A border inspection authority is putting out a tender for something their officers can set at the foot of a ship's gangway to watch who boards and who leaves, day and night. I'd like us to bid with a portable monitoring station: it checks faces at close range, a second camera watches behaviour from above, it can talk to people, and it carries the authority's notice plate (150 x 410 mm, their artwork). The electronics people have settled on boards that draw 19 W in all. It has to run 24 hours on its own battery, because there's no mains on the quay.

One officer brings it in a car, tows it along the quay and sets it up without tools. So keep it under 22 kg complete, and within 800 x 400 x 550 mm packed. Standing, it should be no taller than 2.2 m, with the face lenses somewhere between 1.2 and 1.65 m up and at least 70 mm of height adjustment. The overhead camera should never sit below 1.7 m, and it needs aiming by hand. People will lean on it: allow 50 N on the middle of the face unit from any side, and 20 N on the overhead camera. Expect rain, salt spray and wind. There's normally a gangway rail or a quay ring within a couple of metres.

We'd build about 200 a year. It's a mid-priced product: the tender scores price, but also whether their own workshop can repair it for years, so wear parts and electronics must come out with ordinary tools. We have mills, lathes, a laser, a press brake, welding, printers, a vacuum former and a paint line. Our usual suppliers do moulding, castings, extrusions, springs, rubber, anodising and circuit boards.

**Design reasoning**

**What the push does to it**

The energy comes first, because the battery is the heaviest thing aboard. 19 W for 24 h is 456 Wh. Lead-acid at about 35 Wh/kg would weigh 13 kg before any reserve. A lithium iron phosphate pack of 12.8 V and 50 Ah holds 640 Wh in 6 kg, so a day uses 71% of it. The rest has to cover cold, ageing and converter losses.

That battery should be the ballast. A tripod with a separate battery box is two things to carry, so the base is a towed case with the battery low and at the back and the pole near the front. My mass tally gives 19 kg, or 186 N, centred about 0.20 m behind the pole. The middle of the face unit is at 1.38 m. Standing free, the station lifts at:

- from the side: 186 x 0.157 / 1.38 = 21 N
- from behind: 186 x 0.254 / 1.38 = 34 N
- from the front: 186 x 0.31 / 1.38 = 42 N

None of these reaches 50 N. Outriggers would have to stand 50 x 1.38 / 186 = 0.37 m out on each side, just where people step off the gangway. More ballast breaks the 22 kg. So two 25 mm lashing straps guy it to the rail or to quay rings, through an eye in the pole's brace collar at 0.91 m. From the side, 69 N m less the 29 N m of the weight leaves 40 N m, which is 44 N across at the eye. A strap acts like a weight hung at its ground anchor, so the anchors belong beside the case, about midway between the wheels and the rear feet. There, about 90 N of downward pull in the two together also covers the push from behind. Where a quay lacks either anchor, a 21 N shove can drop the station on a passer-by. It must get folding legs with every tipping edge 0.45 m from the centre of mass, for 186 x 0.45 / 1.38 = 61 N, and a lower fold rated above the 57 N m it then sees from the side; the legs cost mass and walkway, and with them out the station must stand beside the way off the gangway, not in it.

**A two-metre pole in a car boot**

A one-piece pole is far over 800 mm. A telescope would pack, but the notice plate has to hang at reading height, and its fixings would stop that section sliding into the one below. I fold the pole instead, at 248 and 705 mm, and keep one short slide for height. The pole is 35 x 2 tube in 6061-T6. With no help from brace or straps, 50 N gives 61.5 N m at the foot flange, or 44 MPa through the set-screw holes. That is acceptable even beside a weld, where 6061-T6 still yields at about 115 MPa.

A single brace of 18 x 1.5 tube runs from the collar to a lug on the lid. If it took the whole fore-and-aft moment it would carry 61.5 / 0.455 = 135 N. Its buckling load as one pinned tube is about 2.5 kN.

Each fold is two milled blocks with a 6 mm hinge pin behind and a lever in front. I rate the lower one at 50 N m and the upper at 40 N m; the upper sees at most 50 x 0.67 = 34 N m. The lower would see 50 x 1.13 = 57 N m without the brace, so the brace must be pinned whenever the station stands. From the side only the strap helps: anchored 0.2 m out from the pole, it takes about 24 N across, which leaves 57 - 24 x 0.67 = 41 N m. Pushed so that they open behind, the blocks pivot on their front edge, 52 mm from the hinge pin: 50 N m is then about 960 N, or 17 MPa in double shear. A ramp in the lever draws the catch pin onto a land that runs round the lever's own pivot, so load on the joint does not open it. The lower fold also has an index plunger, which locks it upright and at 90 degrees. The upper fold has a smaller one at the side of its blocks, 8 mm from the hinge pin, which locks it upright. Behind the hinge pin, where the lower fold has its own, it would strike the other block before the pole is folded over. Without it, the fold opened with the brace off could drop terminal and camera on the officer. Wind of 15 m/s makes 15 x 0.43 = 6.4 N m there, which is 800 N on the plunger's 3 mm pin, or 113 MPa in shear.

The mast is 18 x 2.5 tube in a slit acetal sleeve, closed by a knob. 50 N on the terminal gives about 10 N m at the sleeve's top. 20 N at the top of the camera is worse: 20 x 0.80 = 16 N m, or roughly 45 MPa through the keyway. A plunger in that closed keyway keeps the screen forward and ends the travel at 80 mm. The mast and all it carries weigh about 18 N. A long spring under them gives 15 N at the top and 24 N at the bottom, so when the knob is eased it drifts, at most, toward the height where the two balance.

20 N at the very top of the camera, 0.40 m above the top fold, makes 8 N m. A wing screw whose tip enters the fold's tongue, 18 mm from the pivot, holds it with 440 N, or about 33 MPa in shear. Pan and tilt are friction joints, on an O-ring and on wave washers.

**Packing**

The mast, with terminal and camera, lies face up on foam in the case. It fills the depth between deck and lid, so the folded pole rides on the lid with its sign down on a mat, held by the same two straps. The 100 mm wheels and a handle that draws out 344 mm make it a trolley.

**A thin shell round a stiff chassis**

At 200 a year, moulds for a case this size don't pay. Tub and lid are vacuum formed in ASA, with a 3 mm wall and 3 degrees of draft. Formed walls scatter, so the sheet frames that carry seal and hinges are bedded in 1.5 mm of elastic sealant. The shell isn't asked to hold the pole: a bent 3 mm 5052 chassis ties wheels, pole socket, battery and handle together. The wheel forks are bent from 316 stainless. Painted mild steel would cost less, but in salt spray it rusts where it chips. Their studs are welded in, because pressed ones do not bite into so hard a sheet.

Joints and clamps are milled from 6061, which needs no tooling and gives bores that fit drawn tube. Round parts are turned. Latches, cable guides and the camera housing are printed in PA12 powder, where undercuts are free. The terminal is two milled 6061 halves on a gasket; a printed box would need no milling, but the back has to carry the processor's heat away.

**Power through a pole that comes off**

The pole plugs into a bored socket, where a notch finds a key so that the screen faces forward. Three spring pins meet three concentric pads. The relay holds itself through the third pad, so the pads go dead when the pole is pulled. One coiled cord runs up through both folds over trumpet bushes. Its 10 mm plugs pass every hole, so it is replaced as a harness. A thinner lead goes on to the camera. No two sockets on the interface board take the same plug. Drain pipes empty the lid's pocket and the socket through the floor.

**Building and mending it**

The chassis is fitted out with its socket and laid in the tub. Then come wheels, panel parts, handle guides, battery, handle and power board, and after them the latch housings, frame, latch hooks, deck and lid. The pole is riveted and bonded, and its cord is drawn through afterwards. Terminal and camera stay open until both leads are plugged in. Battery, boards, cord, dock socket and wheels all come out with ordinary tools. So does the status lamp, which its nut holds over a seal. Bonded covers would shut in the latches' hooks and springs, so each cover has four screws, with silicone grease in its joint against the rain that gets in behind the paddle, and the hook's pin is pressed in and can be driven out once the deck is off. Two set screws hold the supply lead's socket in the mast, with silicone grease in the gap round it; it comes out downward with its lead, once the lead's two contacts have been pushed out of their plug in the terminal, which is too wide for the 5 mm bush into the mast.

**Check against the brief**

- Mass under 22 kg: 19 kg by tally, which leaves 3 kg for the legs; to be weighed with them.
- Packed size: length 685 mm and width 354 mm, which leaves 115 and 46 mm for the legs. Height with the pole on top is estimated at 480 mm, to be tried. All three are to be measured again with the legs on.
- Height under 2.2 m: met, 1.97 m.
- Face lenses: met, 1.38 to 1.47 m over the slide. Adjustment: met, 80 mm.
- Overhead camera: met, 1.82 m at its lowest; pan 90 degrees each way, tilt 0 to 60 down.
- 24 h: met with a new battery in mild weather, with 29% left. Aged to 80% it holds 512 Wh, which leaves 11% for cold and converter losses. That isn't shown to be enough: to be tested in the cold, and the pack enlarged if it falls short.
- Day and night: the face camera has infrared and a fill light. The overhead camera has no lamp; it has to be tried on a dark quay, and given one if it sees too little.
- Talking to people: speaker and microphone are fitted; whether 1 W is heard over quay noise has to be measured.
- 50 N on the face unit: missed standing free, worst from the side at 21 N. Carried when guyed with anchors beside the case; to be tested on real quays.
- 20 N on the camera: missed standing free from the side, where the station lifts at 186 x 0.157 / 1.97 = 15 N. Guyed, the top fold is sized for it, to be tested. Such a push is more than the friction of pan and tilt holds: the camera turns to its stop and has to be aimed again. Unless the authority agrees to that, both joints need a hand lock.
- Notice plate: met, carried full size.
- No tools: met. Set-up by one officer: to be timed.
- Wind: 15 m/s puts about 15 N on notice plate and terminal, or 17 N m at the ground, against the 47 N m that the weight gives from behind. Met by estimate at that speed; the authority has to name its own, and gusts to be tested.
- Rain and spray: to be tested. Pole socket, mast, top tube, pan stem, brace and terminal housing are still bare 6061 against stainless steel; for salt they must be anodised, and the screws set in sealing paste. The latch slots are open from below, so the case sheds rain but doesn't float.
- Workshop repair: met for battery, boards, pole cord, camera lead, supply lead, status lamp, latches and wheels. Missed for display, face camera lenses, speaker, microphone and antennas, which are bonded into the terminal's front and are replaced with it. All of these must be held by screws or nuts over seals instead; the room for that in the terminal has to be worked out. The bonded pole joints are replaced as assemblies.
- Price: not costed; the milled parts, battery and boards must be priced before the bid.

The weak spots come from my own trade-offs, and stay open. The narrow footprint makes the straps part of normal use. The upper fold's lever has only a wave washer against shaking open. With the brace off, the plunger then has to keep the pole up in the wind, where its 113 MPa is close to the 125 MPa or so at which soft 304 yields in shear, and it isn't made for the 34 N m of a person's push. That lever must get a catch. The packed screen lies only 6 mm below the lid's liner, so the liner's sag under a person stepping on the lid has to be worked out, then tried.

**Not yet safe to leave on a quay**

The model that follows has neither the legs nor the stronger lower fold yet, nor the catch on the upper fold's lever, and its terminal's front is still bonded. The legs, the lower fold and the catch hold up its release, and so do the anodising and the screwed fittings that repair of the terminal depends on.

design.py (build123d, millimetres) builds the pieces and their assembly, and ends with product, the parts list, where each made piece names the folder of its shop programs. Its other words: bodies: what moves as one, the first standing still; joins: how the copies of a body hold; joints: a tree, each at 0 in the pose drawn; stops: copies that meet at the end of a range; followers: pushed along until they touch; springs: their two ends; cables: drawn only; order: each copy with the way it comes from, and how far; show: about six seconds of the product at work; yearly: how many are made in a year; spec: the ratings, loads, sizes and flows of such a product; drives: what moves each axis. Part 1 of 4:

FILE: design.py
"""Gangway guard: a drag-along battery case with a folding pole, a sign, a face terminal and a top camera.

The pole stands on the origin, wheels and screen face -Y, and the case runs back along +Y.
Mast, terminal, camera and brace pack into the case. The pole travels out of its socket, shut at both folds, with its sign on a mat on the lid;
two straps round the case's waist lash it there, and the same two guy the station when it stands."""

import functools
import math

from build123d import *


# ---------------------------------------------------------------- sizes: case
HALF_PLAN = [(116, -58), (176, -10), (176, 120), (153, 167), (153, 340), (166, 388), (166, 478), (106, 530)]
PLAN = HALF_PLAN + [(-x, y) for x, y in reversed(HALF_PLAN)]
FRONT_WALL, BUTTON_WALL, FRONT_SIDE, WAIST, REAR_SIDE, REAR_WALL = -1, 0, 1, 3, 5, 7  # sides of the plan
SEAM_Z, SEAM_GAP = 137.5, 1
DRAFT = 3  # upright walls lean in from the seam
WALL, CASE_R, WELL_R = 3, 5, 3
FOOT_H = 10
FLOOR_Z = FOOT_H + WALL
WELL_X, WELL_Y, WELL_Z = (48, 132), 6, 108
ROOF = [(-58, 160), (120, 176), (165, 183), (365, 183), (395, 178), (530, 167)]  # the lid from the side
BEVEL = [(98, 183), (176, 160)]  # its side slope from the front
LID_CORNER_R, LID_EDGE_R = 6, 5
POCKET, POCKET_CUT, POCKET_R, POCKET_Z, POCKET_DRAFT = (104, 62), 14, 6, 141.5, 5
DRAINS = [(18, -21), (0, -13)]  # of the lid's pocket and of the socket's bore, straight down through the tub's floor
DRAIN_D, DRAIN_WALL, DRAIN_SEAT, DRAIN_HOLE = 8, 1, 6, 8.2
FLOOR_DRAINS, FLOOR_DRAIN_D, FLOOR_DRAIN_WAY = [(s * 120, y) for y in (130, 420) for s in (-1, 1)], 5.5, 9  # through tub and chassis
FEET = [(s * x, y) for x, y in ((153, 12), (141, 462), (96, 506)) for s in (-1, 1)]  # as far out as the floor is flat
STUB_D, STUB_L, STUB_X, STUB_Z, STUB_BORE, STUB_FLOOR = 24, 42, 78, 149, 11, 10
BUTTON_FROM_CORNER, START_Z, STOP_Z, PANEL_HOLE = 17, 98, 63, 16.2
CHARGE_Z, VENT_Z, VENT_HOLE = 72, 80, 12.2
GAUGE_ALONG, GAUGE_HOLE = -23, 20.2  # in the right wall, level with the start button

# Frames, seal and hinges
FRAME_T, FRAME_IN, TAB_PLAY = 2, 19, 0.12
BOND_LINE = 1.5  # of elastic sealant, which takes up the scatter of the formed walls and their growth in the sun
TUB_FRAME_Z, LID_FRAME_Z = 136.5, 140  # the faces that close on the seal
TAB_W, TAB_RELIEF, TUB_TAB_H, LID_TAB_H = 46, 2, 24, 21
FRONT_TAB_W, FRONT_TAB_H, SIDE_TAB_H = 30, 16.5, 14
SEAL_T, SEAL_FROM, SEAL_TO = 5, 10.5, 16.5  # of soft EPDM foam, about 5 kPa, so that a hand shuts the lid
HINGE_X, HINGE_L, HINGE_T, HINGE_BARREL, HINGE_PITCH, HINGE_SPLIT = 60, 50, 6, 13, 30, 31
BEDDING = 0.2  # of sealant under hinges and stubs, which takes up the scatter of the formed walls
HINGE_Y = HALF_PLAN[-1][1] + BEDDING + HINGE_BARREL / 2
LID_SWING = 185

# Under the lid's crown
LINER_T, LINER_Y, LINER_BOND, LINER_IN = 3, (168, 362), 1, 5.5
LINER_TAPE, LINER_TAPE_X = (19, 180), 80  # two strips set the bed of elastic sealant
LID_PAD, LID_PAD_AT, SOFT_T = (90, 20), 84, 8  # the pads lie above and below the packed terminal's screen

# Side latches, about their pivots; X points out of the case
LATCH_AT = (135, 254, 106.5)
LATCH_BOX, LATCH_BOX_Z, LATCH_BACK, LATCH_WALL = 62, (-37.5, 10.5), -14, 3
BEZEL, BEZEL_H, BEZEL_X = 76, 56, 20
PADDLE_X, PADDLE_Z, PADDLE_T = 19.5, (-17, 2), 3
LATCH_PLAY, LATCH_END_PLAY, LATCH_PIN = 0.3, 0.5, 4
HOOK_W, HOOK_X, HOOK_TIP, HOOK_H, HOOK_HUB_R = 16, (-9.5, -3.5), 4.5, 19, 5  # its land lies 5.5 over the lid's frame, and its shank 2.5 clear of it
LATCH_SWING = 15  # then the nose stands 3.8 inside the frame
LATCH_SPRING_D, LATCH_SPRING_WIRE, LATCH_SPRING_COILS, LATCH_SPRING_L, LATCH_SPRING_FREE = 7, 0.8, 8, 22, 28  # 11 N shut and 16 N open
LATCH_SPRING_X, SPRING_POCKET, SPRING_POCKET_H, SPRING_SEAT = -9.5, 8, 13, 1.5
COVER_SCREWS, COVER_BOSS = [(y, z) for z in (-20.5, 7.8) for y in (-26, 26)], (8, 6, 4.6)  # above and below the hook's way in

# Chassis and what stands on it
CHASSIS_T, CHASSIS_IN, UPRIGHT_Y, UPRIGHT_X, SHELF_Y, SHELF_CORNER, WING = 3, 12, 41, 130, -50, 22, (142, -2)
CHASSIS_Z, SHELF_Z = FLOOR_Z + CHASSIS_T, WELL_Z + WALL + CHASSIS_T
FEED_HOLE_Z, FEED_HOLE = 66, 12
BATTERY, PAD_T, PAD_SEAT = (140, 350, 58), 4, 2.8  # the straps squeeze the pad, which is of the seals' foam, down to its seat
CHASSIS_END = HALF_PLAN[-1][1] - CHASSIS_IN
BATTERY_Y = CHASSIS_END - CHASSIS_T - BATTERY[1] / 2
END_STOP_W, END_STOP_H, END_STOP_FOOT, END_STOP_STUD, END_STOP_SLOT = 100, 20, 25, (35, -16), 7.5
STRAP_T, STRAP_W, STRAP_Y, STRAP_STUD_X, STRAP_END = 2, 30, (235, 365), 84, 94
POST_D, POST_L, POST_THREAD = 10, 63, 14
POSTS = [(s * 110, y) for y in (70, 320, 470) for s in (-1, 1)]
DECK_T, DECK_IN, DECK_R, DECK_FRONT, DECK_NOTCH, DECK_APRON = 3, 22, 4, 48, 114, (110, UPRIGHT_Y + 1)
DECK_Z = CHASSIS_Z + POST_L
STOW_AT, STOW_SKEW = (-66, -8, 126), 7  # where the mast's end lies when it is packed
TRAY, TRAY_AT, TRAY_DEPTH, TRAY_T, TRAY_R, TRAY_RIM, TRAY_WEEP = (68, 76), (-54, 88), 24, 2, 8, 7, 4  # the bed of the packed camera
KNUCKLE_BED, DECK_PAD_T, DECK_PAD_LAP = (43, 36), 2, 6  # and that of the top fold
MAT, LASHING_W, LASHING_ROLL, LASHINGS = (160, 130), 25, 68, [(28, 88), (100, 108)]  # they lie in the case while the station stands
INSERT_T, INSERT_X, INSERT_CHEEK, INSERT_LOW, INSERT_BRACES, FOAM_GRIP = 20, (-76, 128), 10, 40, (87, 112), 0.5
POWER_BOARD, POWER_BOARD_Y, POWER_HOLES, STANDOFF_L, BOARD_T, BOARD_R = (110, 76), 100, (100, 66), 10, 1.6, 2
HANDLE_D, HANDLE_WALL, HANDLE_X, HANDLE_Y, HANDLE_Z, HANDLE_R, HANDLE_HOLE = 16, 1.5, 86, 572, 40, 32, 20
GUIDE_T, GUIDE_W, GUIDE_L, GUIDE_Y, GUIDE_H, GUIDE_STUDS = 3, 28, 100, 445, 45, 76
BUSH_OD, BUSH_L, BUSH_FLANGE, STOP_PIN, STOP_PIN_FROM_END = 18, 12, 24, 4, 7
HANDLE_TRAVEL = GUIDE_Y - GUIDE_L / 2 - 1 - STOP_PIN / 2 - STOP_PIN_FROM_END - UPRIGHT_Y
DETENT_D, DETENT_L, DETENT_BALL, DETENT_STROKE, DETENT_GAP, DETENT_HOLE = 8, 16, 4.5, 1.5, 0.7, 3.2  # two balls hold the handle in and out with 40 N
DETENT_Y, GUIDE_ROOF_Y = 64, 74  # from the middle of the guide

# Wheels
WHEEL_D, WHEEL_W, WHEEL_HUB, WHEEL_BORE, WHEEL_RIM, WHEEL_X, WHEEL_Y = 100, 32, 40, 12, 79, 87, -55
FORK_T, FORK_GAP, FORK_TOP, FORK_EYE_R, AXLE_BOLT = 2.5, 41, (-48, 2), 14, 8
FORK_STUDS = [(x, y) for x in (-8, 8) for y in (-38, -8)]

# Pole socket and foot
SOCKET, SOCKET_R, SOCKET_FLOOR_Z, SOCKET_STEP_Z, SOCKET_Z, SOCKET_SEAL_T, SOCKET_THREAD = (104, 64), 14, 123, 135, 148, 5, 12
SOCKET_SCREWS = [(x, y) for x in (-30, 30) for y in (-23, 23)]
FLANGE, FLANGE_R, FLANGE_T, FOOT_SCREW_X, FOOT_INSERT = (84, 46), 10, 6, 34, (8, 10)
FOOT_THREAD, FOOT_WAIST, INSERT_SINK = 5, 3.8, (8.5, 6)  # undone, a foot screw's short thread lies between its insert and the tapped flange
FOOT_SCREW_L = FLANGE_T + INSERT_SINK[1] + FOOT_THREAD
DOCK_D, DOCK_H, DOCK_FLANGE, DOCK_SCREW_X, DOCK_THREAD, DOCK_TAIL, DOCK_WAY = 14, 8, (28, 3), 10.5, 5.8, 10, 10.5
DOCK_RINGS, DOCK_PIN, DOCK_GAP, DOCK_PLUG_L, WEEP_HOLE = (0, 3, 5.5), 1.5, 1.5, 24, 3
DOCK_PLUG_Z = SOCKET_FLOOR_Z + DOCK_H + DOCK_GAP
DOCK_GRUB_Z, DOCK_GRUB_L, DOCK_GROOVE = SOCKET_Z + FLANGE_T / 2, 8, (3.2, 1.2)
CORD_PLUG, CORD_THREAD = (10, 32), (8, 6.5)  # M8 connectors to IEC 61076-2-104, at both ends of the pole's cord
FOOT_KEY, FOOT_KEY_L, FOOT_KEY_Z, FOOT_NOTCH, FOOT_NOTCH_MOUTH = 5, 16, 130, 5.3, 13
FOOT_RING, LUG_SEAL_T = 37, 2

# ---------------------------------------------------------------- sizes: pole
POLE_D, POLE_WALL, MAST_D, MAST_WALL, TOP_D, THIN_WALL = 35, 2, 18, 2.5, 16, 2
FIT, PRESS, RUN = 0.1, 0.02, 0.05  # a slip fit; a dowel's interference, and its play as a pivot
POLE_FIT, LOOSE_FIT, LEAD_IN = 0.2, 0.3, 0.5  # on the pole's drawn tube; in a tube's raw bore, and where a tube slides
POLE_BORE, DOCK_PLUG_R = POLE_D + POLE_FIT, (POLE_D - LOOSE_FIT) / 2 - POLE_WALL
FOOT_Z, FOOT_FOLD_Z, MAIN_FOLD_Z, COLLAR_Z, TOP_FOLD_Z, TILT_Z = 124, 248, 705, 1105, 1570, 1917
MAST_Z, MAST_DROP, MAST_NOSE = COLLAR_Z, 80, 3
# Index plungers: thread, pin (which is its travel too), thread length, hexagon across and high, knob across and high
FOLD_PLUNGER, MAST_PLUNGER = (10, 5, 17, 13, 6, 21, 20), (8, 4, 15, 10, 5, 18, 17)
MAIN_PLUNGER = (6, 3, 12, 8, 4, 14, 14)

# Fold joints, about the middle of their parting face
FOLD_W, FOLD_H, FOLD_R, FOLD_FLOOR, FOLD_WAY = 40, 25, 6, 4, 24
RIVET_Z, RIVET_HOLE, RIVET_GRIP, RIVET_TAIL = 15, 4.1, 4.55, 2.9
KNUCKLE_Y, KNUCKLE_R, KNUCKLE_FLAT, TONGUE_W = 32, 11, 0.4, 18
EAR_Y, EAR_Z, EAR_R, EAR_W, EAR_FILLET = -31, 13, 8, 24, 3.2
PIN, LEVER_W, WAVE_GAP, WAVE_SEAT, LEVER_SWING = 6, 12, 0.6, 12.5, 45
FOOT_LEVER_L, FOLD_LEVER_L, LEVER_OUT, LEVER_IN, LEVER_TOE, NOTCH_W = 105, 85, -14, 10, -27, 6.3
LEVER_SLOT, NOTCH_LAND = LEVER_W + WAVE_GAP + FIT, 4
FOLD_RING, RING_CORD, RING_GROOVE, RING_DEPTH, RING_STRETCH = 26, 2, 2.6, 1.6, 0.03
TRUMPET_THROAT, TRUMPET_R, TRUMPET_ANGLE, TRUMPET_FLANGE = 12, 10, 60, 28  # the 4 mm cord bends over it at three diameters' radius
MAIN_FOLD_SWING = 167.4  # then the brace collar's arm lies on the lower tube
INDEX_ARM, INDEX_BOSS_R, INDEX_HOLE, INDEX_DEPTH = 16, 9, 5.2, 6  # the foot fold's plunger, behind its pin
MAIN_INDEX, MAIN_INDEX_HOLE, MAIN_INDEX_DEPTH = (KNUCKLE_Y, -8), 3.2, 4  # the main fold's plunger, within the round of its knuckles

# Collars
RING_D, SLIT, CLAMP_EARS = 45, 2, 20
BRACE_TOP, BRACE_FOOT = (79, 914), (508, 180)  # (y, z) of its two pins
BRACE_D, BRACE_WALL, EYE_W, EYE_NECK, EYE_BODY, SPIGOT_L, PLUG_RIM = 18, 1.5, 10, 17, 8, 22, 2
BRACE_L = math.dist(BRACE_TOP, BRACE_FOOT)
BRACE_LEAN = math.degrees(math.atan2(BRACE_FOOT[0] - BRACE_TOP[0], BRACE_TOP[1] - BRACE_FOOT[1]))
BRACE_TUBE_L = BRACE_L / 2 - EYE_NECK - EYE_BODY - PLUG_RIM
BRACE_SWING = 153.5
ARM_W, ARM_H, ARM_SCREW_Y, ARM_SLOT_Y, ARM_SLOT = 29.5, 30, 30, 58, 11.6
LASH_Y, LASH_SLOT = 39, (29, 6)  # the eye of the two lashing straps
LUG_W, LUG_L, LUG_SLOT, LUG_THREAD = 29.5, 18, 10.4, 12
LUG_SCREWS = [(-8, -3), (8, -3)]
SIGN, SIGN_T, SIGN_R, SIGN_Y, SIGN_Z = (150, 410), 2, 5, -50, 951
CARRIER_W, CARRIER_Z, CARRIER_DEPTH = 146, (925, 1145), 22
SIGN_CLAMP_Z, CLAMP_H, CLAMP_FOOT_T = (992, 1045), 20, 6
SIGN_STUD_X, SIGN_EAR_Y = 20, 30
COLLAR_D, COLLAR_SPAN, COLLAR_CONE, COLLAR_EAR = 46, (-22, 67), 6, [(44, 30), (22, 52)]
COLLAR_KNOB, COLLAR_SCREW, CROSS_SAW, CROSS_SAW_AT = (32, 17), (30, -11), 125, (25, 50)
KEY_Z, KEY_HOLE, KEYWAY = 22, 8.2, (4.2, 1.7)

# In the upper tube a spring bears the mast's weight, and holds the supply plug up against its end
SPRING_D, SPRING_WIRE, SPRING_COILS, SPRING_FREE = 28, 1.8, 44, 480  # 15 N at the top and 24 N at the bottom, against 18 N
CUP_D, CUP_SPIGOT, CUP_SPIGOT_L, CARRIER_L, SEAT_L, SEAT_WAY = 30.4, 23.8, 6, 24, 12, 16
PLUG_D, PLUG_L, PLUG_HEAD, BARREL_D, BARREL_L, RECEPTACLE_L = 11, 30, (14, 2), 5.5, 10, 20
RECEPTACLE_GRUB_Z, RECEPTACLE_GRUB_L, RECEPTACLE_GROOVE = 15.5, 4, (3.2, 1.5)  # its set screws end under the mast's surface
SEAT_Z = MAIN_FOLD_Z + RIVET_Z + RIVET_TAIL
SPRING_Z = SEAT_Z + SEAT_L, MAST_Z - CARRIER_L
KNOB_D, KNOB_H, KNOB_NECK, KNOB_LONG, KNOB_SHORT, KNOB_DISH, KNOB_THREAD = 26, 12, 13, 26, 14, (10, 2), 14
KNOB_STUD = 32

# Top fold, about the mast's axis at the height of its pivot
TOP_FORK_W, TOP_FORK_H, TOP_FORK_REAR, TOP_FORK_TAPER, TOP_PIVOT_Y = 42, 58, 25, 8, 15
TOP_SLOT, TOP_SLOT_FRONT, TOP_SLOT_FLOOR, TOP_SOCKET_Z, TOP_WAY = 20, -17, -11.5, -14, 8
TOP_BLOCK, TOP_BLOCK_H, TOP_COLLAR_D, TOP_COLLAR_H, TOP_COLLAR_EDGE, TOP_SOCKET_L = 33, 26, 26, 20, 1.5, 30
TOP_NOSE_R, TOP_TONGUE_FRONT, TOP_LOCK, TOP_LOCK_HOLE, TOP_LOCK_DEPTH, TOP_LOCK_L = 8, -10, (-3, 2), 5.2, 4, 16
TOP_TUBE_Z = TOP_FOLD_Z + TOP_FORK_H / 2 + TOP_BLOCK_H + TOP_COLLAR_H - TOP_SOCKET_L
TOP_CABLE_SLOT, TOP_CABLE_SAW, TOP_CABLE_RISE = 8.4, 50, 3

# Top camera, level, about its tilt axis
TILT, TILT_MOST, PAN = 34, 60, 90
CAMERA_W, CAMERA_Y, CAMERA_Z, CAMERA_WALL, CAMERA_R = 50, (-32, 11), (-7, 49), 2.5, 3
CAMERA_RIDGE, CAMERA_VENT_Y, WINDOW_T, LENS_Z, LENS_D = (6, 14, 2), -8, 2, 23, 12
MODULE, MODULE_HOLES, MODULE_Y, LENS_GAP = 32, 28, -11.4, 0.5
WINDOW_SCREW_IN, WINDOW_PAD, WINDOW_BOSS, MOUTH_IN, MOUTH_CORNER, MOUTH_L = 4, 4.4, (7, 12), 3, 9, 6
MASK_T, MASK_SEAT = 2, 1.3  # the pane squeezes its foam gasket down to the pads round its screws
LEAD_PLUG, LEAD_PLUG_IN = (5, 2.8, 5), 3  # JST SH, 4 pins, at both ends of the camera's lead: it passes a 6 mm hole
STEM_HEAD, STEM_DROP, STEM_L, STEM_WAY, STEM_SLOT = 16, 14, 28, 6, 7
PAN_RING, PAN_RING_AT, PAN_SCREW, PAN_SCREW_L, PAN_SCREW_AT, PAN_SLOT = 8.5, 20, 3, 5, 6, 3.6  # down from the tube's top
PAN_RELIEF_D, PAN_RELIEF_L, PAN_RELIEF_EDGE = 13.5, 10, 0.3  # the O-ring passes the tube's mouth and slot unsqueezed
PAN_RAMP, PAN_RAMP_R = 15, 2  # its lead-in below the slot, to ISO 3601-2
CAMERA_INLET_Y = 3.5

# Terminal, about the middle of its back; Z points to the viewer and Y up
TERMINAL, TERMINAL_R, TERMINAL_AT = (128, 247), 10, (0, -15, 1378.5)
BACK_H, BACK_FLOOR, HOUSING_H, TERMINAL_WALL, FRONT_T, FASCIA_T = 8, 3, 19, 5, 2.5, 2
FRONT_Z = BACK_H + HOUSING_H
INSIDE_Z = FRONT_Z - FRONT_T
SCREEN, DISPLAY = (80, 136), (92, 152, 5)
LIGHT, LIGHT_Y, LENSES_Y, FACE_LENS = (76, 8), 113.5, (82, 92), 7
BEZEL_PILL, BEZEL_AT, LAMP_X, LAMP_D, MIC_X, SPEAKER_D = (76, 20), (-9, -104), -37, 10, 21, 28
ANTENNA_X, TOP_HOLES_Z, HOOD_HOLE = (20, 46), 14, 6
EDGE_SCREWS = [(x, y) for x in (-58.5, 58.5) for y in (-112, -56, 0, 56, 112)]
EDGE_BOSS, GASKET_T, GASKET_SEAT, GASKET_LAND, BOSS_D, FRONT_BOSS_H = 9, 1.5, 1.15, 1.2, 7, 3
CLAMP_Y, CLAMP_SCREW_X, TERMINAL_RING, TERMINAL_EAR_Y, INLET = (-100.5, 104.5), 26, 26, 14, 10
MAST_INLET, LOCATOR_WAY, TERMINAL_VENT, SMALL_VENT = 8, 5, (44, -90), 6
GROMMET_LIP, GROMMET_SEAT = 1.5, 1.2  # the locating bush squeezes the inlet grommet's outer lip down to its seat
HOOD_D, HOOD_H, HOOD_W, HOOD_NOSE, HOOD_SLOT = 21, 38, 12, -36, (14, 30)
HOOD_WAY, HOOD_MOUTH, HOOD_GRIP, GROMMET_HEAD, GROMMET_GRIP = 9, 15, 0.3, 8.5, 0.3
# Boards in the terminal: size, middle, and pitch of the screws
INTERFACE_BOARD = (96, 58), (0, -50), (88, 50)
HOST = (85, 56), (0, 56), (77, 48)
MODEM = (51, 30), (-24, 4), (44, 0)
RECEIVER = (36, 26), (30, 4), (29, 0)
LIGHT_BOARD = (96, 14), (0, 110.5), (88, 0)
FACE_CAMERA = (40, 24), (0, 89), (32, 0)
HEAT_PAD, HEAT_PAD_T, PROCESSOR_H = 28, 1, 1.2

# Sockets on the maker's boards, from the middle of each
POWER_SOCKETS = {"battery": (0, 30), "feed": (0, -30), "start": (47, -18), "stop": (47, -4), "charge": (47, 14), "gauge": (22, -31)}
INTERFACE_SOCKETS = {"feed": (0, -23), "host": (0, 23), "light": (30, 25), "speaker": (-16, -25), "lamp": (-30, -25), "microphone": (20, -25)}
LIGHT_SOCKET = (34, -1)

# Standard parts
PITCH = {2: 0.4, 2.5: 0.45, 3: 0.5, 4: 0.7, 5: 0.8, 6: 1, 8: 1.25}
CLEARANCE = {2.5: 2.9, 3: 3.4, 4: 4.5, 5: 5.5, 6: 6.6, 8: 9}
CAP_HEAD = {3: 5.5, 4: 7, 5: 8.5, 6: 10}  # ISO 4762
PAN_HEAD = {2.2: (4.2, 1.8), 2.5: (5, 2.1), 3: (5.6, 2.4)}  # ISO 7045
LOCK_NUT = {4: (7, 3.2, 5), 5: (8, 4.7, 6.2), 6: (10, 5.2, 7), 8: (13, 6.8, 9.2)}  # ISO 10511
FLANGE_NUT = (8, 5, 11.8, 1)  # DIN 6923 M5
THUMB_HEAD, CAPTIVE_HEAD = (20, 4, 10, 11.5), (16, 8, 10, 18)  # DIN 464 M5, and the foot screws' taller head
WING_HEAD = (26, 13, 11, 9, 6.5, 2.8)  # DIN 316 M5
CLINCH_NUT = {5: (6.4, 8.7, 2, 0.9), 8: (10.5, 12.7, 5.5, 1.4)}  # self-clinching nuts: hole, body across and high, shank
CLINCH_HOLE = CLINCH_NUT[5][0]

UP = (Align.CENTER, Align.CENTER, Align.MIN)
DOWN = (Align.CENTER, Align.CENTER, Align.MAX)
piece = functools.cache


# ---------------------------------------------------------------- helpers
def toward(point, way, x=None):
    """The place at a point whose Z axis points that way."""
    return Plane(point, x_dir=x, z_dir=way).location


def turned(point, angle):
    return tuple(Vector(*point).rotate(Axis.Z, angle))[:2]


def beside(points, by, closed=True):
    """A line of straights moved to its left: inward, for an outline that runs counter-clockwise."""
    ways = [(Vector(*b) - Vector(*a)).normalized() for a, b in zip(points, points[1:] + points[:1])]
    lefts = [Vector(-w.Y, w.X) for w in (ways if closed else ways[:-1] + ways[-2:-1])]
    before = [lefts[-1] if closed else lefts[0], *lefts]
    return [tuple(Vector(*p) + (a + b) * (by / (1 + a.dot(b))))[:2] for p, a, b in zip(points, before, lefts)]


def mirrored(half):
    return half + [(-x, y) for x, y in reversed(half)]


def outline(points):
    """A polygon as a face in the XY plane; a third number rounds that corner."""
    flat = [p[:2] for p in points]
    area = sum(a[0] * b[1] - a[1] * b[0] for a, b in zip(flat, flat[1:] + flat[:1]))
    face = Face(Wire.make_polygon(flat if area > 0 else flat[::-1]))
    for x, y, radius in (p for p in points if len(p) > 2):
        face = face.fillet_2d(radius, [face.vertices().sort_by_distance((x, y, 0))[0]])
    return face


def rounded(points, radius):
    return outline([(*p, radius) for p in points])


def bent(line, thickness):
    """The section of a sheet that lies left of this line, bent to an inside radius of one thickness."""
    other = beside(line, thickness, closed=False)
    lefts = [(Vector(*b) - Vector(*a)).cross(Vector(*c) - Vector(*b)).Z > 0 for a, b, c in zip(line, line[1:], line[2:])]
    near = [(*p, thickness * (2 if left else 1)) for p, left in zip(line[1:-1], lefts)]
    far = [(*p, thickness * (1 if left else 2)) for p, left in zip(other[1:-1], lefts)]
    return outline([line[0], *near, line[-1], other[-1], *far[::-1], other[0]])


def nearest(shapes, *points):
    return [shapes.sort_by(lambda s: (s.center() - Vector(*p)).length)[0] for p in points]


def creases(part, least=1):
    """The edges at which two faces meet at more than this angle."""
    faces = {}
    for face in part.faces():
        for edge in face.edges():
            faces.setdefault(edge, []).append(face)
    return [e for e, two in faces.items() if len(two) == 2 and two[0].normal_at(e @ 0.5).get_angle(two[1].normal_at(e @ 0.5)) > least]


def drilled(places, d, depth):
    """Holes from each place, against its Z axis."""
    with Locations(*places):
        Cylinder(d / 2, depth, align=DOWN, mode=Mode.SUBTRACT)


def tapped(places, m, depth):
    """Blind threads, with the tap drill's hole three pitches deeper."""
    drilled(places, m, depth)
    drilled(places, m - PITCH[m], depth + 3 * PITCH[m])


def led_in(place, d, size=LEAD_IN):
    with Locations(place):
        Cone(d / 2, d / 2 + size, size, align=DOWN, mode=Mode.SUBTRACT)


def ring_seat(bore):
    """The inner wall of a face groove, over which its O-ring is stretched."""
    return round(bore * (1 + RING_STRETCH), 1)


def ring_groove(z, bore):
    """For an O-ring in a face that looks up."""
    inside, floor = ring_seat(bore) / 2, z - RING_DEPTH
    outside = inside + RING_GROOVE
    revolve(Plane.XZ * outline([(inside, floor), (outside, floor), (outside, z), (inside, z)]), Axis.Z, mode=Mode.SUBTRACT)


def spun(profile):
    """Revolves (radius, z) points about Z."""
    revolve(Plane.XZ * outline(profile), Axis.Z)


def on_wall(side, z, along=None, hand=1):
    """A place on the outside of the case, with Z outward and X level; along counts from the middle of that side."""
    a, b = (Vector(hand * x, y) for x, y in (PLAN[side], PLAN[side + 1]))
    way = (b - a).normalized()
    out = Vector(way.Y, -way.X) * hand
    lean = math.tan(math.radians(DRAFT))
    point = (a + b) / 2 + way * (along or 0) - out * (abs(z - SEAM_Z) * lean) + Vector(0, 0, z)
    return toward(point, out + Vector(0, 0, math.copysign(lean, z - SEAM_Z)), way * hand)


def screw_places(board):
    _, (x, y), (across, up) = board
    return [(x + s * across / 2, y + t * up / 2) for s in (-1, 1) for t in ((-1, 1) if up else (0,))]


BUTTON_ALONG = math.dist(*HALF_PLAN[:2]) / 2 - BUTTON_FROM_CORNER
BUTTONS = [on_wall(BUTTON_WALL, z, BUTTON_ALONG) for z in (START_Z, STOP_Z)]
CHARGE, VENT = on_wall(REAR_SIDE, CHARGE_Z), on_wall(REAR_WALL, VENT_Z)
GAUGE = on_wall(FRONT_SIDE, START_Z, GAUGE_ALONG)
HANDLE_HOLES = [on_wall(REAR_WALL, HANDLE_Z, s * HANDLE_X) for s in (-1, 1)]
STUBS = [on_wall(FRONT_WALL, STUB_Z, s * STUB_X) for s in (-1, 1)]
TUB_LEAVES = [Pos(s * HINGE_X, HINGE_Y, SEAM_Z) * Rot(-DRAFT, 0, 0) * toward((0, -HINGE_BARREL / 2, 0), (0, 1, 0), (0, 0, 1)) for s in (-1, 1)]
LID_LEAVES = [Pos(s * HINGE_X, HINGE_Y, SEAM_Z) * Rot(DRAFT, 0, 0) * toward((0, -HINGE_BARREL / 2, 0), (0, 1, 0), (0, 0, 1)) for s in (-1, 1)]
TUB_HINGE_HOLES = [leaf * Pos(-HINGE_PITCH / 2, s * HINGE_PITCH / 2, -BEDDING) for leaf in TUB_LEAVES for s in (-1, 1)]
LID_HINGE_HOLES = [leaf * Pos(HINGE_PITCH / 2, s * HINGE_PITCH / 2, -BEDDING) for leaf in LID_LEAVES for s in (-1, 1)]
FORK_HOLES = [(s * WHEEL_X + x, y) for s in (-1, 1) for x, y in FORK_STUDS]
STRAP_STUDS = [(s * STRAP_STUD_X, y) for y in STRAP_Y for s in (-1, 1)]
GUIDE_STUD_PLACES = [(s * HANDLE_X, GUIDE_Y + t * GUIDE_STUDS / 2) for s in (-1, 1) for t in (-1, 1)]
BATTERY_FRONT = BATTERY_Y - BATTERY[1] / 2
END_STOP_STUDS = [(s * END_STOP_STUD[0], BATTERY_FRONT + END_STOP_STUD[1]) for s in (-1, 1)]
CHASSIS_STUDS = POSTS + STRAP_STUDS + END_STOP_STUDS
DETENTS = [(s * HANDLE_X, GUIDE_Y + DETENT_Y) for s in (-1, 1)]
STANDOFFS = screw_places((POWER_BOARD, (0, POWER_BOARD_Y), POWER_HOLES))
LATCHES = [Pos(s * LATCH_AT[0], *LATCH_AT[1:]) * Rot(0, 0, 90 - 90 * s) for s in (-1, 1)]
LUG_Z = LID_FRAME_Z + FRAME_T
DRAIN_L = SHELF_Z + DRAIN_SEAT - FOOT_H
REAR_SLOPE = math.degrees(math.atan2(ROOF[-2][1] - ROOF[-1][1], ROOF[-1][0] - ROOF[-2][0]))
LUG_CEILING = ROOF[-1][1] + (ROOF[-1][0] - BRACE_FOOT[0]) * math.tan(math.radians(REAR_SLOPE)) - WALL / math.cos(math.radians(REAR_SLOPE))


# ---------------------------------------------------------------- case
def drafted(points, z0, z1, neutral, angle):
    with BuildPart() as block:
        extrude(Plane.XY.offset(z0) * outline(points), z1 - z0)
        draft(block.faces().filter_by(Axis.Z, reverse=True), Plane.XY.offset(neutral), angle)
    return block.part


def tub_body(skin, top):
    """The tub as a solid, smaller all round by skin."""
    x0, x1, y0, y1 = WELL_X[0] - skin, WELL_X[1] + skin, WHEEL_Y - WHEEL_D / 2, WELL_Y + skin
    well = drafted([(x0, y0), (x1, y0), (x1, y1), (x0, y1)], 0, WELL_Z + skin, WELL_Z, DRAFT)
    with BuildPart() as body:
        add(drafted(beside(PLAN, skin), FOOT_H + skin, top, SEAM_Z, -DRAFT))
        add([well, well.mirror(Plane.YZ)], mode=Mode.SUBTRACT)
        fillet([e for e in body.edges() if e.is_interior], WELL_R + skin)
        fillet([e for e in creases(body.part) if e.bounding_box().min.Z < top - 1], CASE_R - skin)
    return body.part


@piece
def make_tub():
    rim = SEAM_Z - SEAM_GAP / 2
    with BuildPart() as tub:
        add(tub_body(0, rim))
        add(tub_body(WALL, SEAM_Z), mode=Mode.SUBTRACT)
        for latch in LATCHES:
            with BuildSketch(Plane(latch * Plane.YZ.location)):
                with Locations((0, sum(LATCH_BOX_Z) / 2)):
                    RectangleRounded(LATCH_BOX + 2 * LATCH_PLAY, LATCH_BOX_Z[1] - LATCH_BOX_Z[0] + 2 * LATCH_PLAY, LATCH_WALL + LATCH_PLAY)
            extrude(amount=BEZEL_X, mode=Mode.SUBTRACT)
        for places, d in tub_holes():
            drilled([p * Pos(0, 0, 1) for p in places], d, WALL + 2)
    return tub.part


def tub_holes():
    feet, drains, weeps = ([toward((x, y, FOOT_H), (0, 0, -1)) for x, y in places] for places in (FEET, DRAINS, FLOOR_DRAINS))
    wells = [toward((x, y, WELL_Z), (0, 0, -1)) for x, y in FORK_HOLES]
    return [(feet, CLEARANCE[6]), (drains, DRAIN_HOLE), (weeps, FLOOR_DRAIN_D), (wells + TUB_HINGE_HOLES, CLEARANCE[5]), (BUTTONS + [CHARGE], PANEL_HOLE),
            ([GAUGE], GAUGE_HOLE), ([VENT], VENT_HOLE), (HANDLE_HOLES, HANDLE_HOLE)]


def lid_body(skin, bottom):
    """The lid as a solid, smaller all round by skin."""
    roof = beside(ROOF, -skin, closed=False)
    (x0, z0), (x1, z1) = BEVEL
    in_pocket = lambda e: abs(e.center().X) < POCKET[0] and abs(e.center().Y) < POCKET[1] * 0.7
    with BuildPart() as body:
        add(drafted(beside(PLAN, skin), bottom, z0 + 1, SEAM_Z, DRAFT))
        extrude(Plane.YZ * outline([*roof, (roof[-1][0], 0), (roof[0][0], 0)]), x1 + 1, both=True, mode=Mode.INTERSECT)
        for s in (-1, 1):
            split(bisect_by=Plane((s * x0, 0, z0), z_dir=(s * (z0 - z1), 0, x1 - x0)).offset(-skin), keep=Keep.BOTTOM)
        fillet([e for e in body.edges() if e.bounding_box().size.Z > 0.9 * e.length], LID_CORNER_R - skin)
        fillet([e for e in creases(body.part, 60) if e.bounding_box().min.Z > bottom + 1], LID_EDGE_R - skin)
        with BuildSketch(Plane.XY.offset(POCKET_Z - skin)):
            wider = skin * math.tan(math.radians(45 - POCKET_DRAFT / 2))
            x, y = POCKET[0] / 2, POCKET[1] / 2
            add(rounded(beside(mirrored([(x - POCKET_CUT, -y), (x, POCKET_CUT - y), (x, y - POCKET_CUT), (x - POCKET_CUT, y)]), -wider), POCKET_R + wider))
        extrude(amount=z0 - POCKET_Z, taper=-POCKET_DRAFT, mode=Mode.SUBTRACT)
        fillet([e for e in creases(body.part, 60) if in_pocket(e) and e.center().Z > POCKET_Z + 1], LID_EDGE_R - skin)
        fillet([e for e in creases(body.part, 60) if in_pocket(e)], 3 + skin)
    return body.part


@piece
def make_lid():
    with BuildPart() as lid:
        add(lid_body(0, SEAM_Z + SEAM_GAP / 2))
        add(lid_body(WALL, SEAM_Z - WALL), mode=Mode.SUBTRACT)
        with BuildSketch(Plane.XY.offset(SEAM_Z)):
            RectangleRounded(FLANGE[0] + 2, FLANGE[1] + 2, FLANGE_R + 1)
        extrude(amount=2 * WALL, mode=Mode.SUBTRACT)
        with BuildSketch(Plane.XY.offset(LUG_Z)):
            with Locations((0, BRACE_FOOT[0])):
                RectangleRounded(LUG_W + 2, LUG_L + 2, 2.2)
        extrude(amount=BRACE_FOOT[1] - LUG_Z, mode=Mode.SUBTRACT)
        drilled([p * Pos(0, 0, 1) for p in STUBS + LID_HINGE_HOLES], CLEARANCE[5], WALL + 2)
    return lid.part


LINER_Z = BEVEL[0][1] - WALL - LINER_BOND - LINER_T


@piece
def make_lid_liner():
    """An arch, bonded under crown and bevels, with its legs on the lid's frame: it bears a person who steps on the lid."""
    (x0, z0), (x1, z1) = BEVEL
    ridge, eave = beside([(0, z0), (x0, z0), (x1, z1)], -WALL - LINER_BOND, closed=False)[1:]
    leg = HALF_PLAN[WAIST][0] - LINER_IN
    knee = ridge[1] + (leg - ridge[0]) * (eave[1] - ridge[1]) / (eave[0] - ridge[0])
    with BuildPart() as liner:
        extrude(Plane.XZ.offset(-LINER_Y[0]) * bent(mirrored([(leg, LUG_Z), (leg, knee), ridge]), LINER_T), LINER_Y[1] - LINER_Y[0], dir=(0, 1, 0))
    return liner.part


def soft_sheet(size, thickness):
    with BuildPart() as sheet:
        with BuildSketch():
            RectangleRounded(*size, DECK_R)
        extrude(amount=thickness)
    return sheet.part


@piece
def make_lid_pad():
    """Two of these hold the packed terminal down in its saddles by its rim, so that nothing bears on the glass."""
    return soft_sheet(LID_PAD, SOFT_T)


@piece
def make_pole_mat():
    """Lies between the lid and the sign while the folded pole is lashed on."""
    return soft_sheet(MAT, SOFT_T)


@piece
def make_drain_pipe():
    return make_tube(DRAIN_D, DRAIN_WALL, DRAIN_L)


@piece
def make_lug_seal():
    """Stuck under the lid; it closes round the brace lug."""
    with BuildPart() as seal:
        with BuildSketch():
            RectangleRounded(LUG_W + 12, LUG_L + 10, CASE_R)
            Rectangle(LUG_W - 0.6, LUG_L - 0.6, mode=Mode.SUBTRACT)
        extrude(amount=LUG_SEAL_T)
    return seal.part


def frame(face_z, way, tabs, holes, pad=False):
    """A flat ring inside the rim of tub (way -1) or lid (+1), with tabs (side, hand, along, width, height, gap) bent onto the wall."""
    lean = math.tan(math.radians(DRAFT))
    edge = WALL + BOND_LINE + abs(face_z + way * FRAME_T - SEAM_Z) * lean
    with BuildPart() as ring:
        with BuildSketch(Plane.XY.offset(face_z)):
            add(rounded(beside(PLAN, edge), CASE_R))
            add(rounded(beside(PLAN, FRAME_IN), CASE_R), mode=Mode.SUBTRACT)
            if pad:
                with Locations((0, BRACE_FOOT[0])):
                    RectangleRounded(LUG_W + 20, LUG_L + 10, CASE_R)
        extrude(amount=way * FRAME_T)
        for side, hand, along, width, height, gap in tabs:
            wall = Plane(on_wall(side, face_z, along, hand))
            out = Vector(wall.z_dir.X, wall.z_dir.Y).normalized()
            across = Plane(wall.origin - out * ((WALL + gap) / math.cos(math.radians(DRAFT))), x_dir=out, z_dir=out.cross(Vector(0, 0, way)))
            root = 2 * FRAME_T + 1
            extrude(across * outline([(-root, -1), (1, -1), (1, root), (-root, root)]), width / 2 + TAB_RELIEF, both=True, mode=Mode.SUBTRACT)
            extrude(across * bent([(-root, 0), (0, 0), (-height * lean, height)], FRAME_T), width / 2, both=True)
        drilled(holes, CLINCH_HOLE, WALL + FRAME_T + 1)
        if pad:
            drilled([(x, BRACE_FOOT[0] + y, LUG_Z) for x, y in LUG_SCREWS], CLEARANCE[5], FRAME_T)
    return ring.part


SIDE_TABS = [(side, hand, 0, TAB_W, SIDE_TAB_H, BOND_LINE) for side in (FRONT_SIDE, REAR_SIDE) for hand in (-1, 1)]


@piece
def make_tub_frame():
    """Its height is set by the hinge screws, and by two tabs that stand on the latch housings."""
    rear = [(REAR_WALL, 1, s * HINGE_X, TAB_W, TUB_TAB_H, TAB_PLAY) for s in (-1, 1)]
    seats = [(WAIST, hand, 0, TAB_W, TUB_FRAME_Z - LATCH_AT[2] - LATCH_BOX_Z[1], BOND_LINE) for hand in (-1, 1)]
    return frame(TUB_FRAME_Z, -1, [*rear, *seats, *SIDE_TABS, (FRONT_WALL, 1, 0, TAB_W, SIDE_TAB_H, BOND_LINE)], TUB_HINGE_HOLES)


@piece
def make_lid_frame():
    """Its height is set by the screws of hinges and stubs."""
    rear = [(REAR_WALL, 1, s * HINGE_X, TAB_W, LID_TAB_H, TAB_PLAY) for s in (-1, 1)]
    front = [(FRONT_WALL, 1, s * STUB_X, FRONT_TAB_W, FRONT_TAB_H, TAB_PLAY) for s in (-1, 1)]
    return frame(LID_FRAME_Z, 1, [*rear, *front, *SIDE_TABS], LID_HINGE_HOLES + STUBS, pad=True)


@piece
def make_lid_seal():
    with BuildPart() as seal:
        with BuildSketch():
            add(rounded(beside(PLAN, SEAL_FROM), CASE_R))
            add(rounded(beside(PLAN, SEAL_TO), CASE_R), mode=Mode.SUBTRACT)
        extrude(amount=SEAL_T)
    return seal.part


STUB_PROFILE = [(0, STUB_L), (STUB_D / 2 - 2, STUB_L), (STUB_D / 2, STUB_L - 2), (STUB_D / 2, LEAD_IN), (STUB_D / 2 - LEAD_IN, 0), (0, 0)]


@piece
def make_stand_stub():
    """With the wheels, two of these let the case stand on its end; the lid is lifted by them."""
    with BuildPart() as stub:
        spun(STUB_PROFILE)
        drilled([(0, 0, STUB_L)], STUB_BORE, STUB_L - STUB_FLOOR)
        Hole(CLEARANCE[5] / 2)
    return stub.part


@piece
def make_latch_housing():
    low, high = LATCH_BOX_Z
    middle = (low + high) / 2
    wall = Plane(LATCHES[1].inverse() * on_wall(WAIST, LATCH_AT[2]))
    with BuildPart() as housing:
        with BuildSketch(Plane.YZ.offset(BEZEL_X)):
            with Locations((0, middle)):
                RectangleRounded(BEZEL, BEZEL_H, LATCH_WALL)
        extrude(amount=-3 * WALL)
        split(bisect_by=wall, keep=Keep.TOP)
        chamfer(housing.faces().sort_by(Axis.X)[-1].edges(), 1)
        with BuildSketch(Plane.YZ.offset(LATCH_BACK)):
            with Locations((0, middle)):
                RectangleRounded(LATCH_BOX, high - low, LATCH_WALL)
        extrude(amount=BEZEL_X - 1 - LATCH_BACK)
        with BuildSketch(Plane.YZ.offset(LATCH_BACK)):
            with Locations((0, middle)):
                Rectangle(LATCH_BOX - 2 * LATCH_WALL, high - low - 2 * LATCH_WALL)
        extrude(amount=BEZEL_X - LATCH_BACK, mode=Mode.SUBTRACT)
        with Locations(*((LATCH_BACK, *p) for p in COVER_SCREWS)):
            Box(*COVER_BOSS, align=(Align.MIN, Align.CENTER, Align.CENTER))
        drilled([toward((LATCH_BACK, *p), (-1, 0, 0)) for p in COVER_SCREWS], 1.7, 7)
        with Locations((HOOK_X[1], 0, high)):  # the slot's end stops the hook when shut
            Box(-LATCH_BACK, HOOK_W + 2 * LATCH_PLAY, 2 * LATCH_WALL, align=(Align.MAX, Align.CENTER, Align.MAX), mode=Mode.SUBTRACT)
        drilled([toward((0, LATCH_BOX / 2, 0), (0, 1, 0))], LATCH_PIN - PRESS, LATCH_BOX)
    return housing.part


@piece
def make_latch_hook():
    """A slam latch: the closing lid pushes the nose aside, and the spring under the heel throws it over the lid's frame. The frame's
    edge bears on the flat land behind the pivot, so that a pull on the lid holds the hook shut. Fingers pull the paddle out from behind."""
    catch, end = LUG_Z - LATCH_AT[2], LATCH_BOX / 2 - LATCH_WALL - LATCH_END_PLAY
    (back, front), (low, high), inside = HOOK_X, PADDLE_Z, PADDLE_X - PADDLE_T
    root, heel = HOOK_HUB_R - 1, LATCH_SPRING_X - LATCH_SPRING_D / 2
    with BuildPart() as hook:
        paddle = [(0, root), (0, -root), (inside - 1, -root, 3), (inside, low, 1.2), (PADDLE_X, low, 1.2), (PADDLE_X, high, 1.2)]
        extrude(Plane.XZ * outline(paddle), end, both=True)
        Cylinder(HOOK_HUB_R, 2 * end, rotation=(90, 0, 0))
        nose = [(front, catch), (HOOK_TIP, catch), (HOOK_TIP, catch + 1), (front - 1, catch + HOOK_H), (back, catch + HOOK_H)]
        extrude(Plane.XZ * outline([(heel, 3), (heel, -SPRING_SEAT), (0, -SPRING_SEAT), (0, root), (front, root + 2), *nose, (back, root + 2)]), HOOK_W / 2, both=True)
        with BuildSketch():  # the spring slides into its seat from behind
            with Locations((LATCH_SPRING_X - SPRING_POCKET / 2, 0)):
                SlotCenterToCenter(SPRING_POCKET, SPRING_POCKET)
        extrude(amount=-SPRING_SEAT, mode=Mode.SUBTRACT)
        drilled([toward((0, LATCH_BOX / 2, 0), (0, 1, 0))], LATCH_PIN + LATCH_PLAY, LATCH_BOX)
    return hook.part


@piece
def make_latch_spring():
    return make_tube(LATCH_SPRING_D, LATCH_SPRING_WIRE, LATCH_SPRING_L)


@piece
def make_latch_cover():
    low, high = LATCH_BOX_Z
    swing = math.radians(LATCH_SWING)
    stop = (HOOK_X[0] - high * math.sin(swing)) / math.cos(swing)
    with BuildPart() as cover:
        with BuildSketch(Plane.YZ.offset(LATCH_BACK)):
            with Locations((0, (low + high) / 2)):
                RectangleRounded(LATCH_BOX, high - low, LATCH_WALL)
        extrude(amount=-LATCH_WALL)
        with Locations((LATCH_BACK, 0, high)):  # locates the cover in the slot, and stops the hook when open
            Box(stop - LATCH_BACK, HOOK_W, LATCH_WALL, align=(Align.MIN, Align.CENTER, Align.MAX))
        mouth, across = (LATCH_SPRING_X, 0, SPRING_POCKET_H - LATCH_SPRING_L), SPRING_POCKET + LATCH_WALL
        with Locations(mouth):  # the spring's pocket, with a drain
            Box(across, across, SPRING_POCKET_H + LATCH_WALL, align=DOWN)
        drilled([mouth], SPRING_POCKET, SPRING_POCKET_H)
        drilled([mouth], WEEP_HOLE, SPRING_POCKET_H + LATCH_WALL)
        drilled([toward((LATCH_BACK - LATCH_WALL, *p), (-1, 0, 0)) for p in COVER_SCREWS], CLEARANCE[2.5], LATCH_WALL)
    return cover.part

@piece
def make_chassis():
    """Floor, upright and shelf in one: it ties wheels, pole socket, battery and tow handle together."""
    half = beside(PLAN, CHASSIS_IN)[: len(HALF_PLAN)]
    root = UPRIGHT_Y + CHASSIS_T + 2
    floor = [(UPRIGHT_X, root), (WING[0], root), (*WING, 4), (half[1][0], WING[1], 4), *((*p, 6) for p in half[2:])]
    line = [(SHELF_Y, SHELF_Z - CHASSIS_T), (UPRIGHT_Y - CHASSIS_T, SHELF_Z - CHASSIS_T), (UPRIGHT_Y - CHASSIS_T, FLOOR_Z), (root, FLOOR_Z)]
    with BuildPart() as chassis:
        extrude(Plane.YZ * bent(line, CHASSIS_T), UPRIGHT_X, both=True)
        chamfer(chassis.edges().filter_by(Axis.Z).group_by(Axis.Y)[0], SHELF_CORNER)
        extrude(Plane.XY.offset(FLOOR_Z) * outline(floor + [(-p[0], *p[1:]) for p in reversed(floor)]), CHASSIS_T)
        heel = CHASSIS_END - 2 * CHASSIS_T - 2  # the battery's rear stop, between two reliefs
        with Locations((0, heel, FLOOR_Z)):
            Box(END_STOP_W + 2 * CHASSIS_T, CHASSIS_END - heel, CHASSIS_T, align=(Align.CENTER, Align.MIN, Align.MIN), mode=Mode.SUBTRACT)
        extrude(Plane.YZ * bent([(heel, FLOOR_Z), (CHASSIS_END, FLOOR_Z), (CHASSIS_END, CHASSIS_Z + END_STOP_H)], CHASSIS_T), END_STOP_W / 2, both=True)
        for places, d in ((FEET, CLEARANCE[6]), (CHASSIS_STUDS, 4), (GUIDE_STUD_PLACES, 5), (STANDOFFS, 4.2), (FLOOR_DRAINS, FLOOR_DRAIN_WAY)):
            drilled([(x, y, CHASSIS_Z) for x, y in places], d, CHASSIS_T)
        for places, d in ((FORK_HOLES + SOCKET_SCREWS, CLEARANCE[5]), (DRAINS, DRAIN_D + 1), ([(0, 0)], FEED_HOLE)):
            drilled([(x, y, SHELF_Z) for x, y in places], d, CHASSIS_T)
        drilled([toward((0, UPRIGHT_Y, FEED_HOLE_Z), (0, 1, 0))], FEED_HOLE, CHASSIS_T)
    return chassis.part


@piece
def make_right_cheek():
    """One side of a wheel's fork, about the wheel's middle in x, the pole's axis in y and the well's roof in z."""
    x, drop = FORK_GAP / 2 + FORK_T, WELL_Z - WHEEL_D / 2
    leg = 2 * FORK_T + 3
    with BuildPart() as cheek:
        extrude(Plane.XZ.offset(-FORK_TOP[0]) * bent([(x, -leg), (x, 0), (0.5, 0)], FORK_T), FORK_TOP[0] - FORK_TOP[1])
        with BuildSketch(Plane.YZ.offset(x - FORK_T)):
            with BuildLine():
                eye = CenterArc((WHEEL_Y, -drop), FORK_EYE_R, 155, 165)
                Polyline(eye @ 1, (FORK_TOP[1], -leg), (FORK_TOP[0], -leg), eye @ 0)
            make_face()
            with Locations((WHEEL_Y, -drop)):
                Circle(AXLE_BOLT / 2 + 0.2, mode=Mode.SUBTRACT)
        extrude(amount=FORK_T)
        drilled([(x, y, 0) for x, y in FORK_STUDS if x > 0], 5, FORK_T)
    return cheek.part


@piece
def make_left_cheek():
    right = make_right_cheek()
    with BuildPart() as cheek:
        add(right)
        mirror(about=Plane.YZ, mode=Mode.REPLACE)
    return cheek.part


SLEEVE_D, SLEEVE_BORE, SLEEVE_EDGE = WHEEL_BORE - 0.2, AXLE_BOLT + 0.2, 0.3


@piece
def make_axle_sleeve():
    with BuildPart() as sleeve:
        Cylinder(SLEEVE_D / 2, FORK_GAP, align=UP)
        chamfer(sleeve.edges().filter_by(GeomType.CIRCLE), SLEEVE_EDGE)
        Hole(SLEEVE_BORE / 2)
    return sleeve.part


@piece
def make_battery_pad():
    with BuildPart() as pad:
        with BuildSketch():
            RectangleRounded(BATTERY[0] - 12, BATTERY[1] - 12, 6)
        extrude(amount=PAD_T)
    return pad.part


@piece
def make_battery_strap():
    x, top = BATTERY[0] / 2 + 0.3, PAD_SEAT + BATTERY[2]
    with BuildPart() as strap:
        extrude(Plane.XZ * bent([(-STRAP_END, 0), (-x, 0), (-x, top), (x, top), (x, 0), (STRAP_END, 0)], STRAP_T), STRAP_W / 2, both=True)
        fillet(strap.edges().filter_by(Axis.Z).filter_by(lambda e: abs(e.center().X) > STRAP_STUD_X), 4)
        drilled([(s * STRAP_STUD_X, 0, STRAP_T) for s in (-1, 1)], CLEARANCE[4], STRAP_T)
    return strap.part


@piece
def make_battery_stop():
    """Set against the battery's front end in its slots; it takes the battery's weight in towing and with the case on end."""
    x, y = END_STOP_STUD
    with BuildPart() as angle:
        extrude(Plane.YZ * bent([(-END_STOP_FOOT, 0), (0, 0), (0, END_STOP_H)], CHASSIS_T), END_STOP_W / 2, both=True)
        fillet(angle.edges().filter_by(Axis.Z).group_by(Axis.Y)[0] + angle.edges().filter_by(Axis.Y).group_by(Axis.Z)[-1], 4)
        with BuildSketch():
            with Locations((-x, y), (x, y)):
                SlotOverall(END_STOP_SLOT, CLEARANCE[4], rotation=90)
        extrude(amount=CHASSIS_T, mode=Mode.SUBTRACT)
    return angle.part


GUIDE_STUD_HOLES = [Pos(0, s * GUIDE_STUDS / 2, GUIDE_T) for s in (-1, 1)]


@piece
def make_handle_guide():
    """A stud stands at the foot of each upright, right under its bush. The rear upright is bent back over the tube, and carries the detent."""
    y, roof = GUIDE_L / 2, GUIDE_H - GUIDE_T
    with BuildPart() as guide:
        extrude(Plane.YZ * bent([(-y, GUIDE_H), (-y, 0), (y, 0), (y, roof), (GUIDE_ROOF_Y, roof)], GUIDE_T), GUIDE_W / 2, both=True)
        corners = [(s * GUIDE_W / 2, *p) for s in (-1, 1) for p in ((GUIDE_T / 2 - y, GUIDE_H), (GUIDE_ROOF_Y, GUIDE_H - GUIDE_T / 2))]
        fillet(nearest(guide.edges(), *corners), 6)
        drilled(GUIDE_STUD_HOLES, CLEARANCE[5], GUIDE_T)
        drilled([(0, DETENT_Y, GUIDE_H)], CLINCH_NUT[DETENT_D][0], GUIDE_T)
        drilled([toward((0, y, HANDLE_Z - CHASSIS_Z), (0, 1, 0))], BUSH_OD, GUIDE_L)
    return guide.part


DETENT_SEATS = [Pos(x, y - out, HANDLE_D / 2) for x, y in DETENTS for out in (0, HANDLE_TRAVEL)]  # pushed in, and drawn out


@piece
def make_tow_handle():
    with BuildPart() as handle:
        with BuildLine():
            FilletPolyline((-HANDLE_X, UPRIGHT_Y), (-HANDLE_X, HANDLE_Y), (HANDLE_X, HANDLE_Y), (HANDLE_X, UPRIGHT_Y), radius=HANDLE_R)
        with BuildSketch(Plane((-HANDLE_X, UPRIGHT_Y, 0), z_dir=(0, 1, 0))):
            Circle(HANDLE_D / 2)
            Circle(HANDLE_D / 2 - HANDLE_WALL, mode=Mode.SUBTRACT)
        sweep()
        drilled([(s * HANDLE_X, UPRIGHT_Y + STOP_PIN_FROM_END, HANDLE_D) for s in (-1, 1)], STOP_PIN, 2 * HANDLE_D)
        drilled(DETENT_SEATS, DETENT_HOLE, 2 * HANDLE_WALL)
    return handle.part


@piece
def make_deck_post():
    with BuildPart() as post:
        Cylinder(POST_D / 2, POST_L, align=UP)
        chamfer(post.edges().filter_by(GeomType.CIRCLE), LEAD_IN)
        tapped([Pos(0, 0, POST_L), Rot(180, 0, 0)], 4, POST_THREAD)
    return post.part


@piece
def make_deck():
    """Notched for the latches. It roofs the power board right up to the chassis' upright; the camera's tray and a pad close its two windows."""
    half = beside(PLAN, DECK_IN)[: len(HALF_PLAN)]
    y0, y1, waist = LATCH_AT[1] - BEZEL / 2, LATCH_AT[1] + BEZEL / 2, half[WAIST][0]
    front = [DECK_APRON, (DECK_APRON[0] + DECK_FRONT - DECK_APRON[1], DECK_FRONT), (half[2][0], DECK_FRONT)]
    with BuildPart() as deck:
        with BuildSketch():
            add(rounded(mirrored([*front, *half[2:4], (waist, y0), (DECK_NOTCH, y0), (DECK_NOTCH, y1), (waist, y1), *half[4:]]), DECK_R))
            with Locations(TRAY_AT):
                RectangleRounded(*(v + 2 * TRAY_T + 1 for v in TRAY), TRAY_R + TRAY_T, mode=Mode.SUBTRACT)
            with Locations(KNUCKLE_BED_AT):
                RectangleRounded(*KNUCKLE_BED, DECK_R, mode=Mode.SUBTRACT)
        extrude(amount=DECK_T)
        drilled([(x, y, DECK_T) for x, y in POSTS], CLEARANCE[4], DECK_T)
    return deck.part


@piece
def make_deck_pad():
    """Stuck under the deck, it is the floor of the top fold's bed."""
    return soft_sheet([v + 2 * DECK_PAD_LAP for v in KNUCKLE_BED], DECK_PAD_T)


def tray_body(skin, top):
    """The tray's room under z = 0, larger all round by skin."""
    with BuildPart() as body:
        with BuildSketch(Plane.XY.offset(top)):
            RectangleRounded(*(v + 2 * skin for v in TRAY), TRAY_R + skin)
        extrude(amount=-top - TRAY_DEPTH - skin, taper=DRAFT)
        fillet(body.faces().sort_by(Axis.Z)[0].edges(), WELL_R + skin)
    return body.part


TRAY_WEEP_AT = Pos(TRAY_R + TRAY_WEEP - TRAY[0] / 2, 0, -TRAY_DEPTH)


@piece
def make_camera_tray():
    """A closed bed for the packed camera. Its weep hole lies outboard of the power board."""
    with BuildPart() as tray:
        add(tray_body(TRAY_T, 0))
        Box(*(v + 2 * TRAY_RIM for v in TRAY), TRAY_T, align=DOWN)
        add(tray_body(0, 0), mode=Mode.SUBTRACT)
        drilled([TRAY_WEEP_AT], TRAY_WEEP, TRAY_T)
    return tray.part


STOW_H = STOW_AT[2] - DECK_Z - DECK_T


@piece
def make_storage_insert():
    """Two of these stand across the deck. They grip the terminal, face up, its mast, the folded top tube and the halves of the brace."""
    (left, right), back, side = INSERT_X, STOW_H - TERMINAL_AT[1], (TERMINAL[0] - FOAM_GRIP) / 2
    top = back + INSERT_CHEEK
    with BuildPart() as insert:
        with BuildSketch():
            add(outline([(left, 0), (right, 0), (right, INSERT_LOW, 3), (-left, INSERT_LOW, 3), (-left, top, 3), (side, top, 3), (side, back), (-side, back), (-side, top, 3), (left, top, 3)]))
            for x, bottom in ((0, STOW_H - 2 * TOP_PIVOT_Y - TOP_D / 2), *((x, INSERT_LOW - BRACE_D - 2) for x in INSERT_BRACES)):
                with Locations((x, bottom + top / 2)):
                    SlotOverall(top, MAST_D - FOAM_GRIP, rotation=90, mode=Mode.SUBTRACT)
        extrude(amount=INSERT_T)
    return insert.part
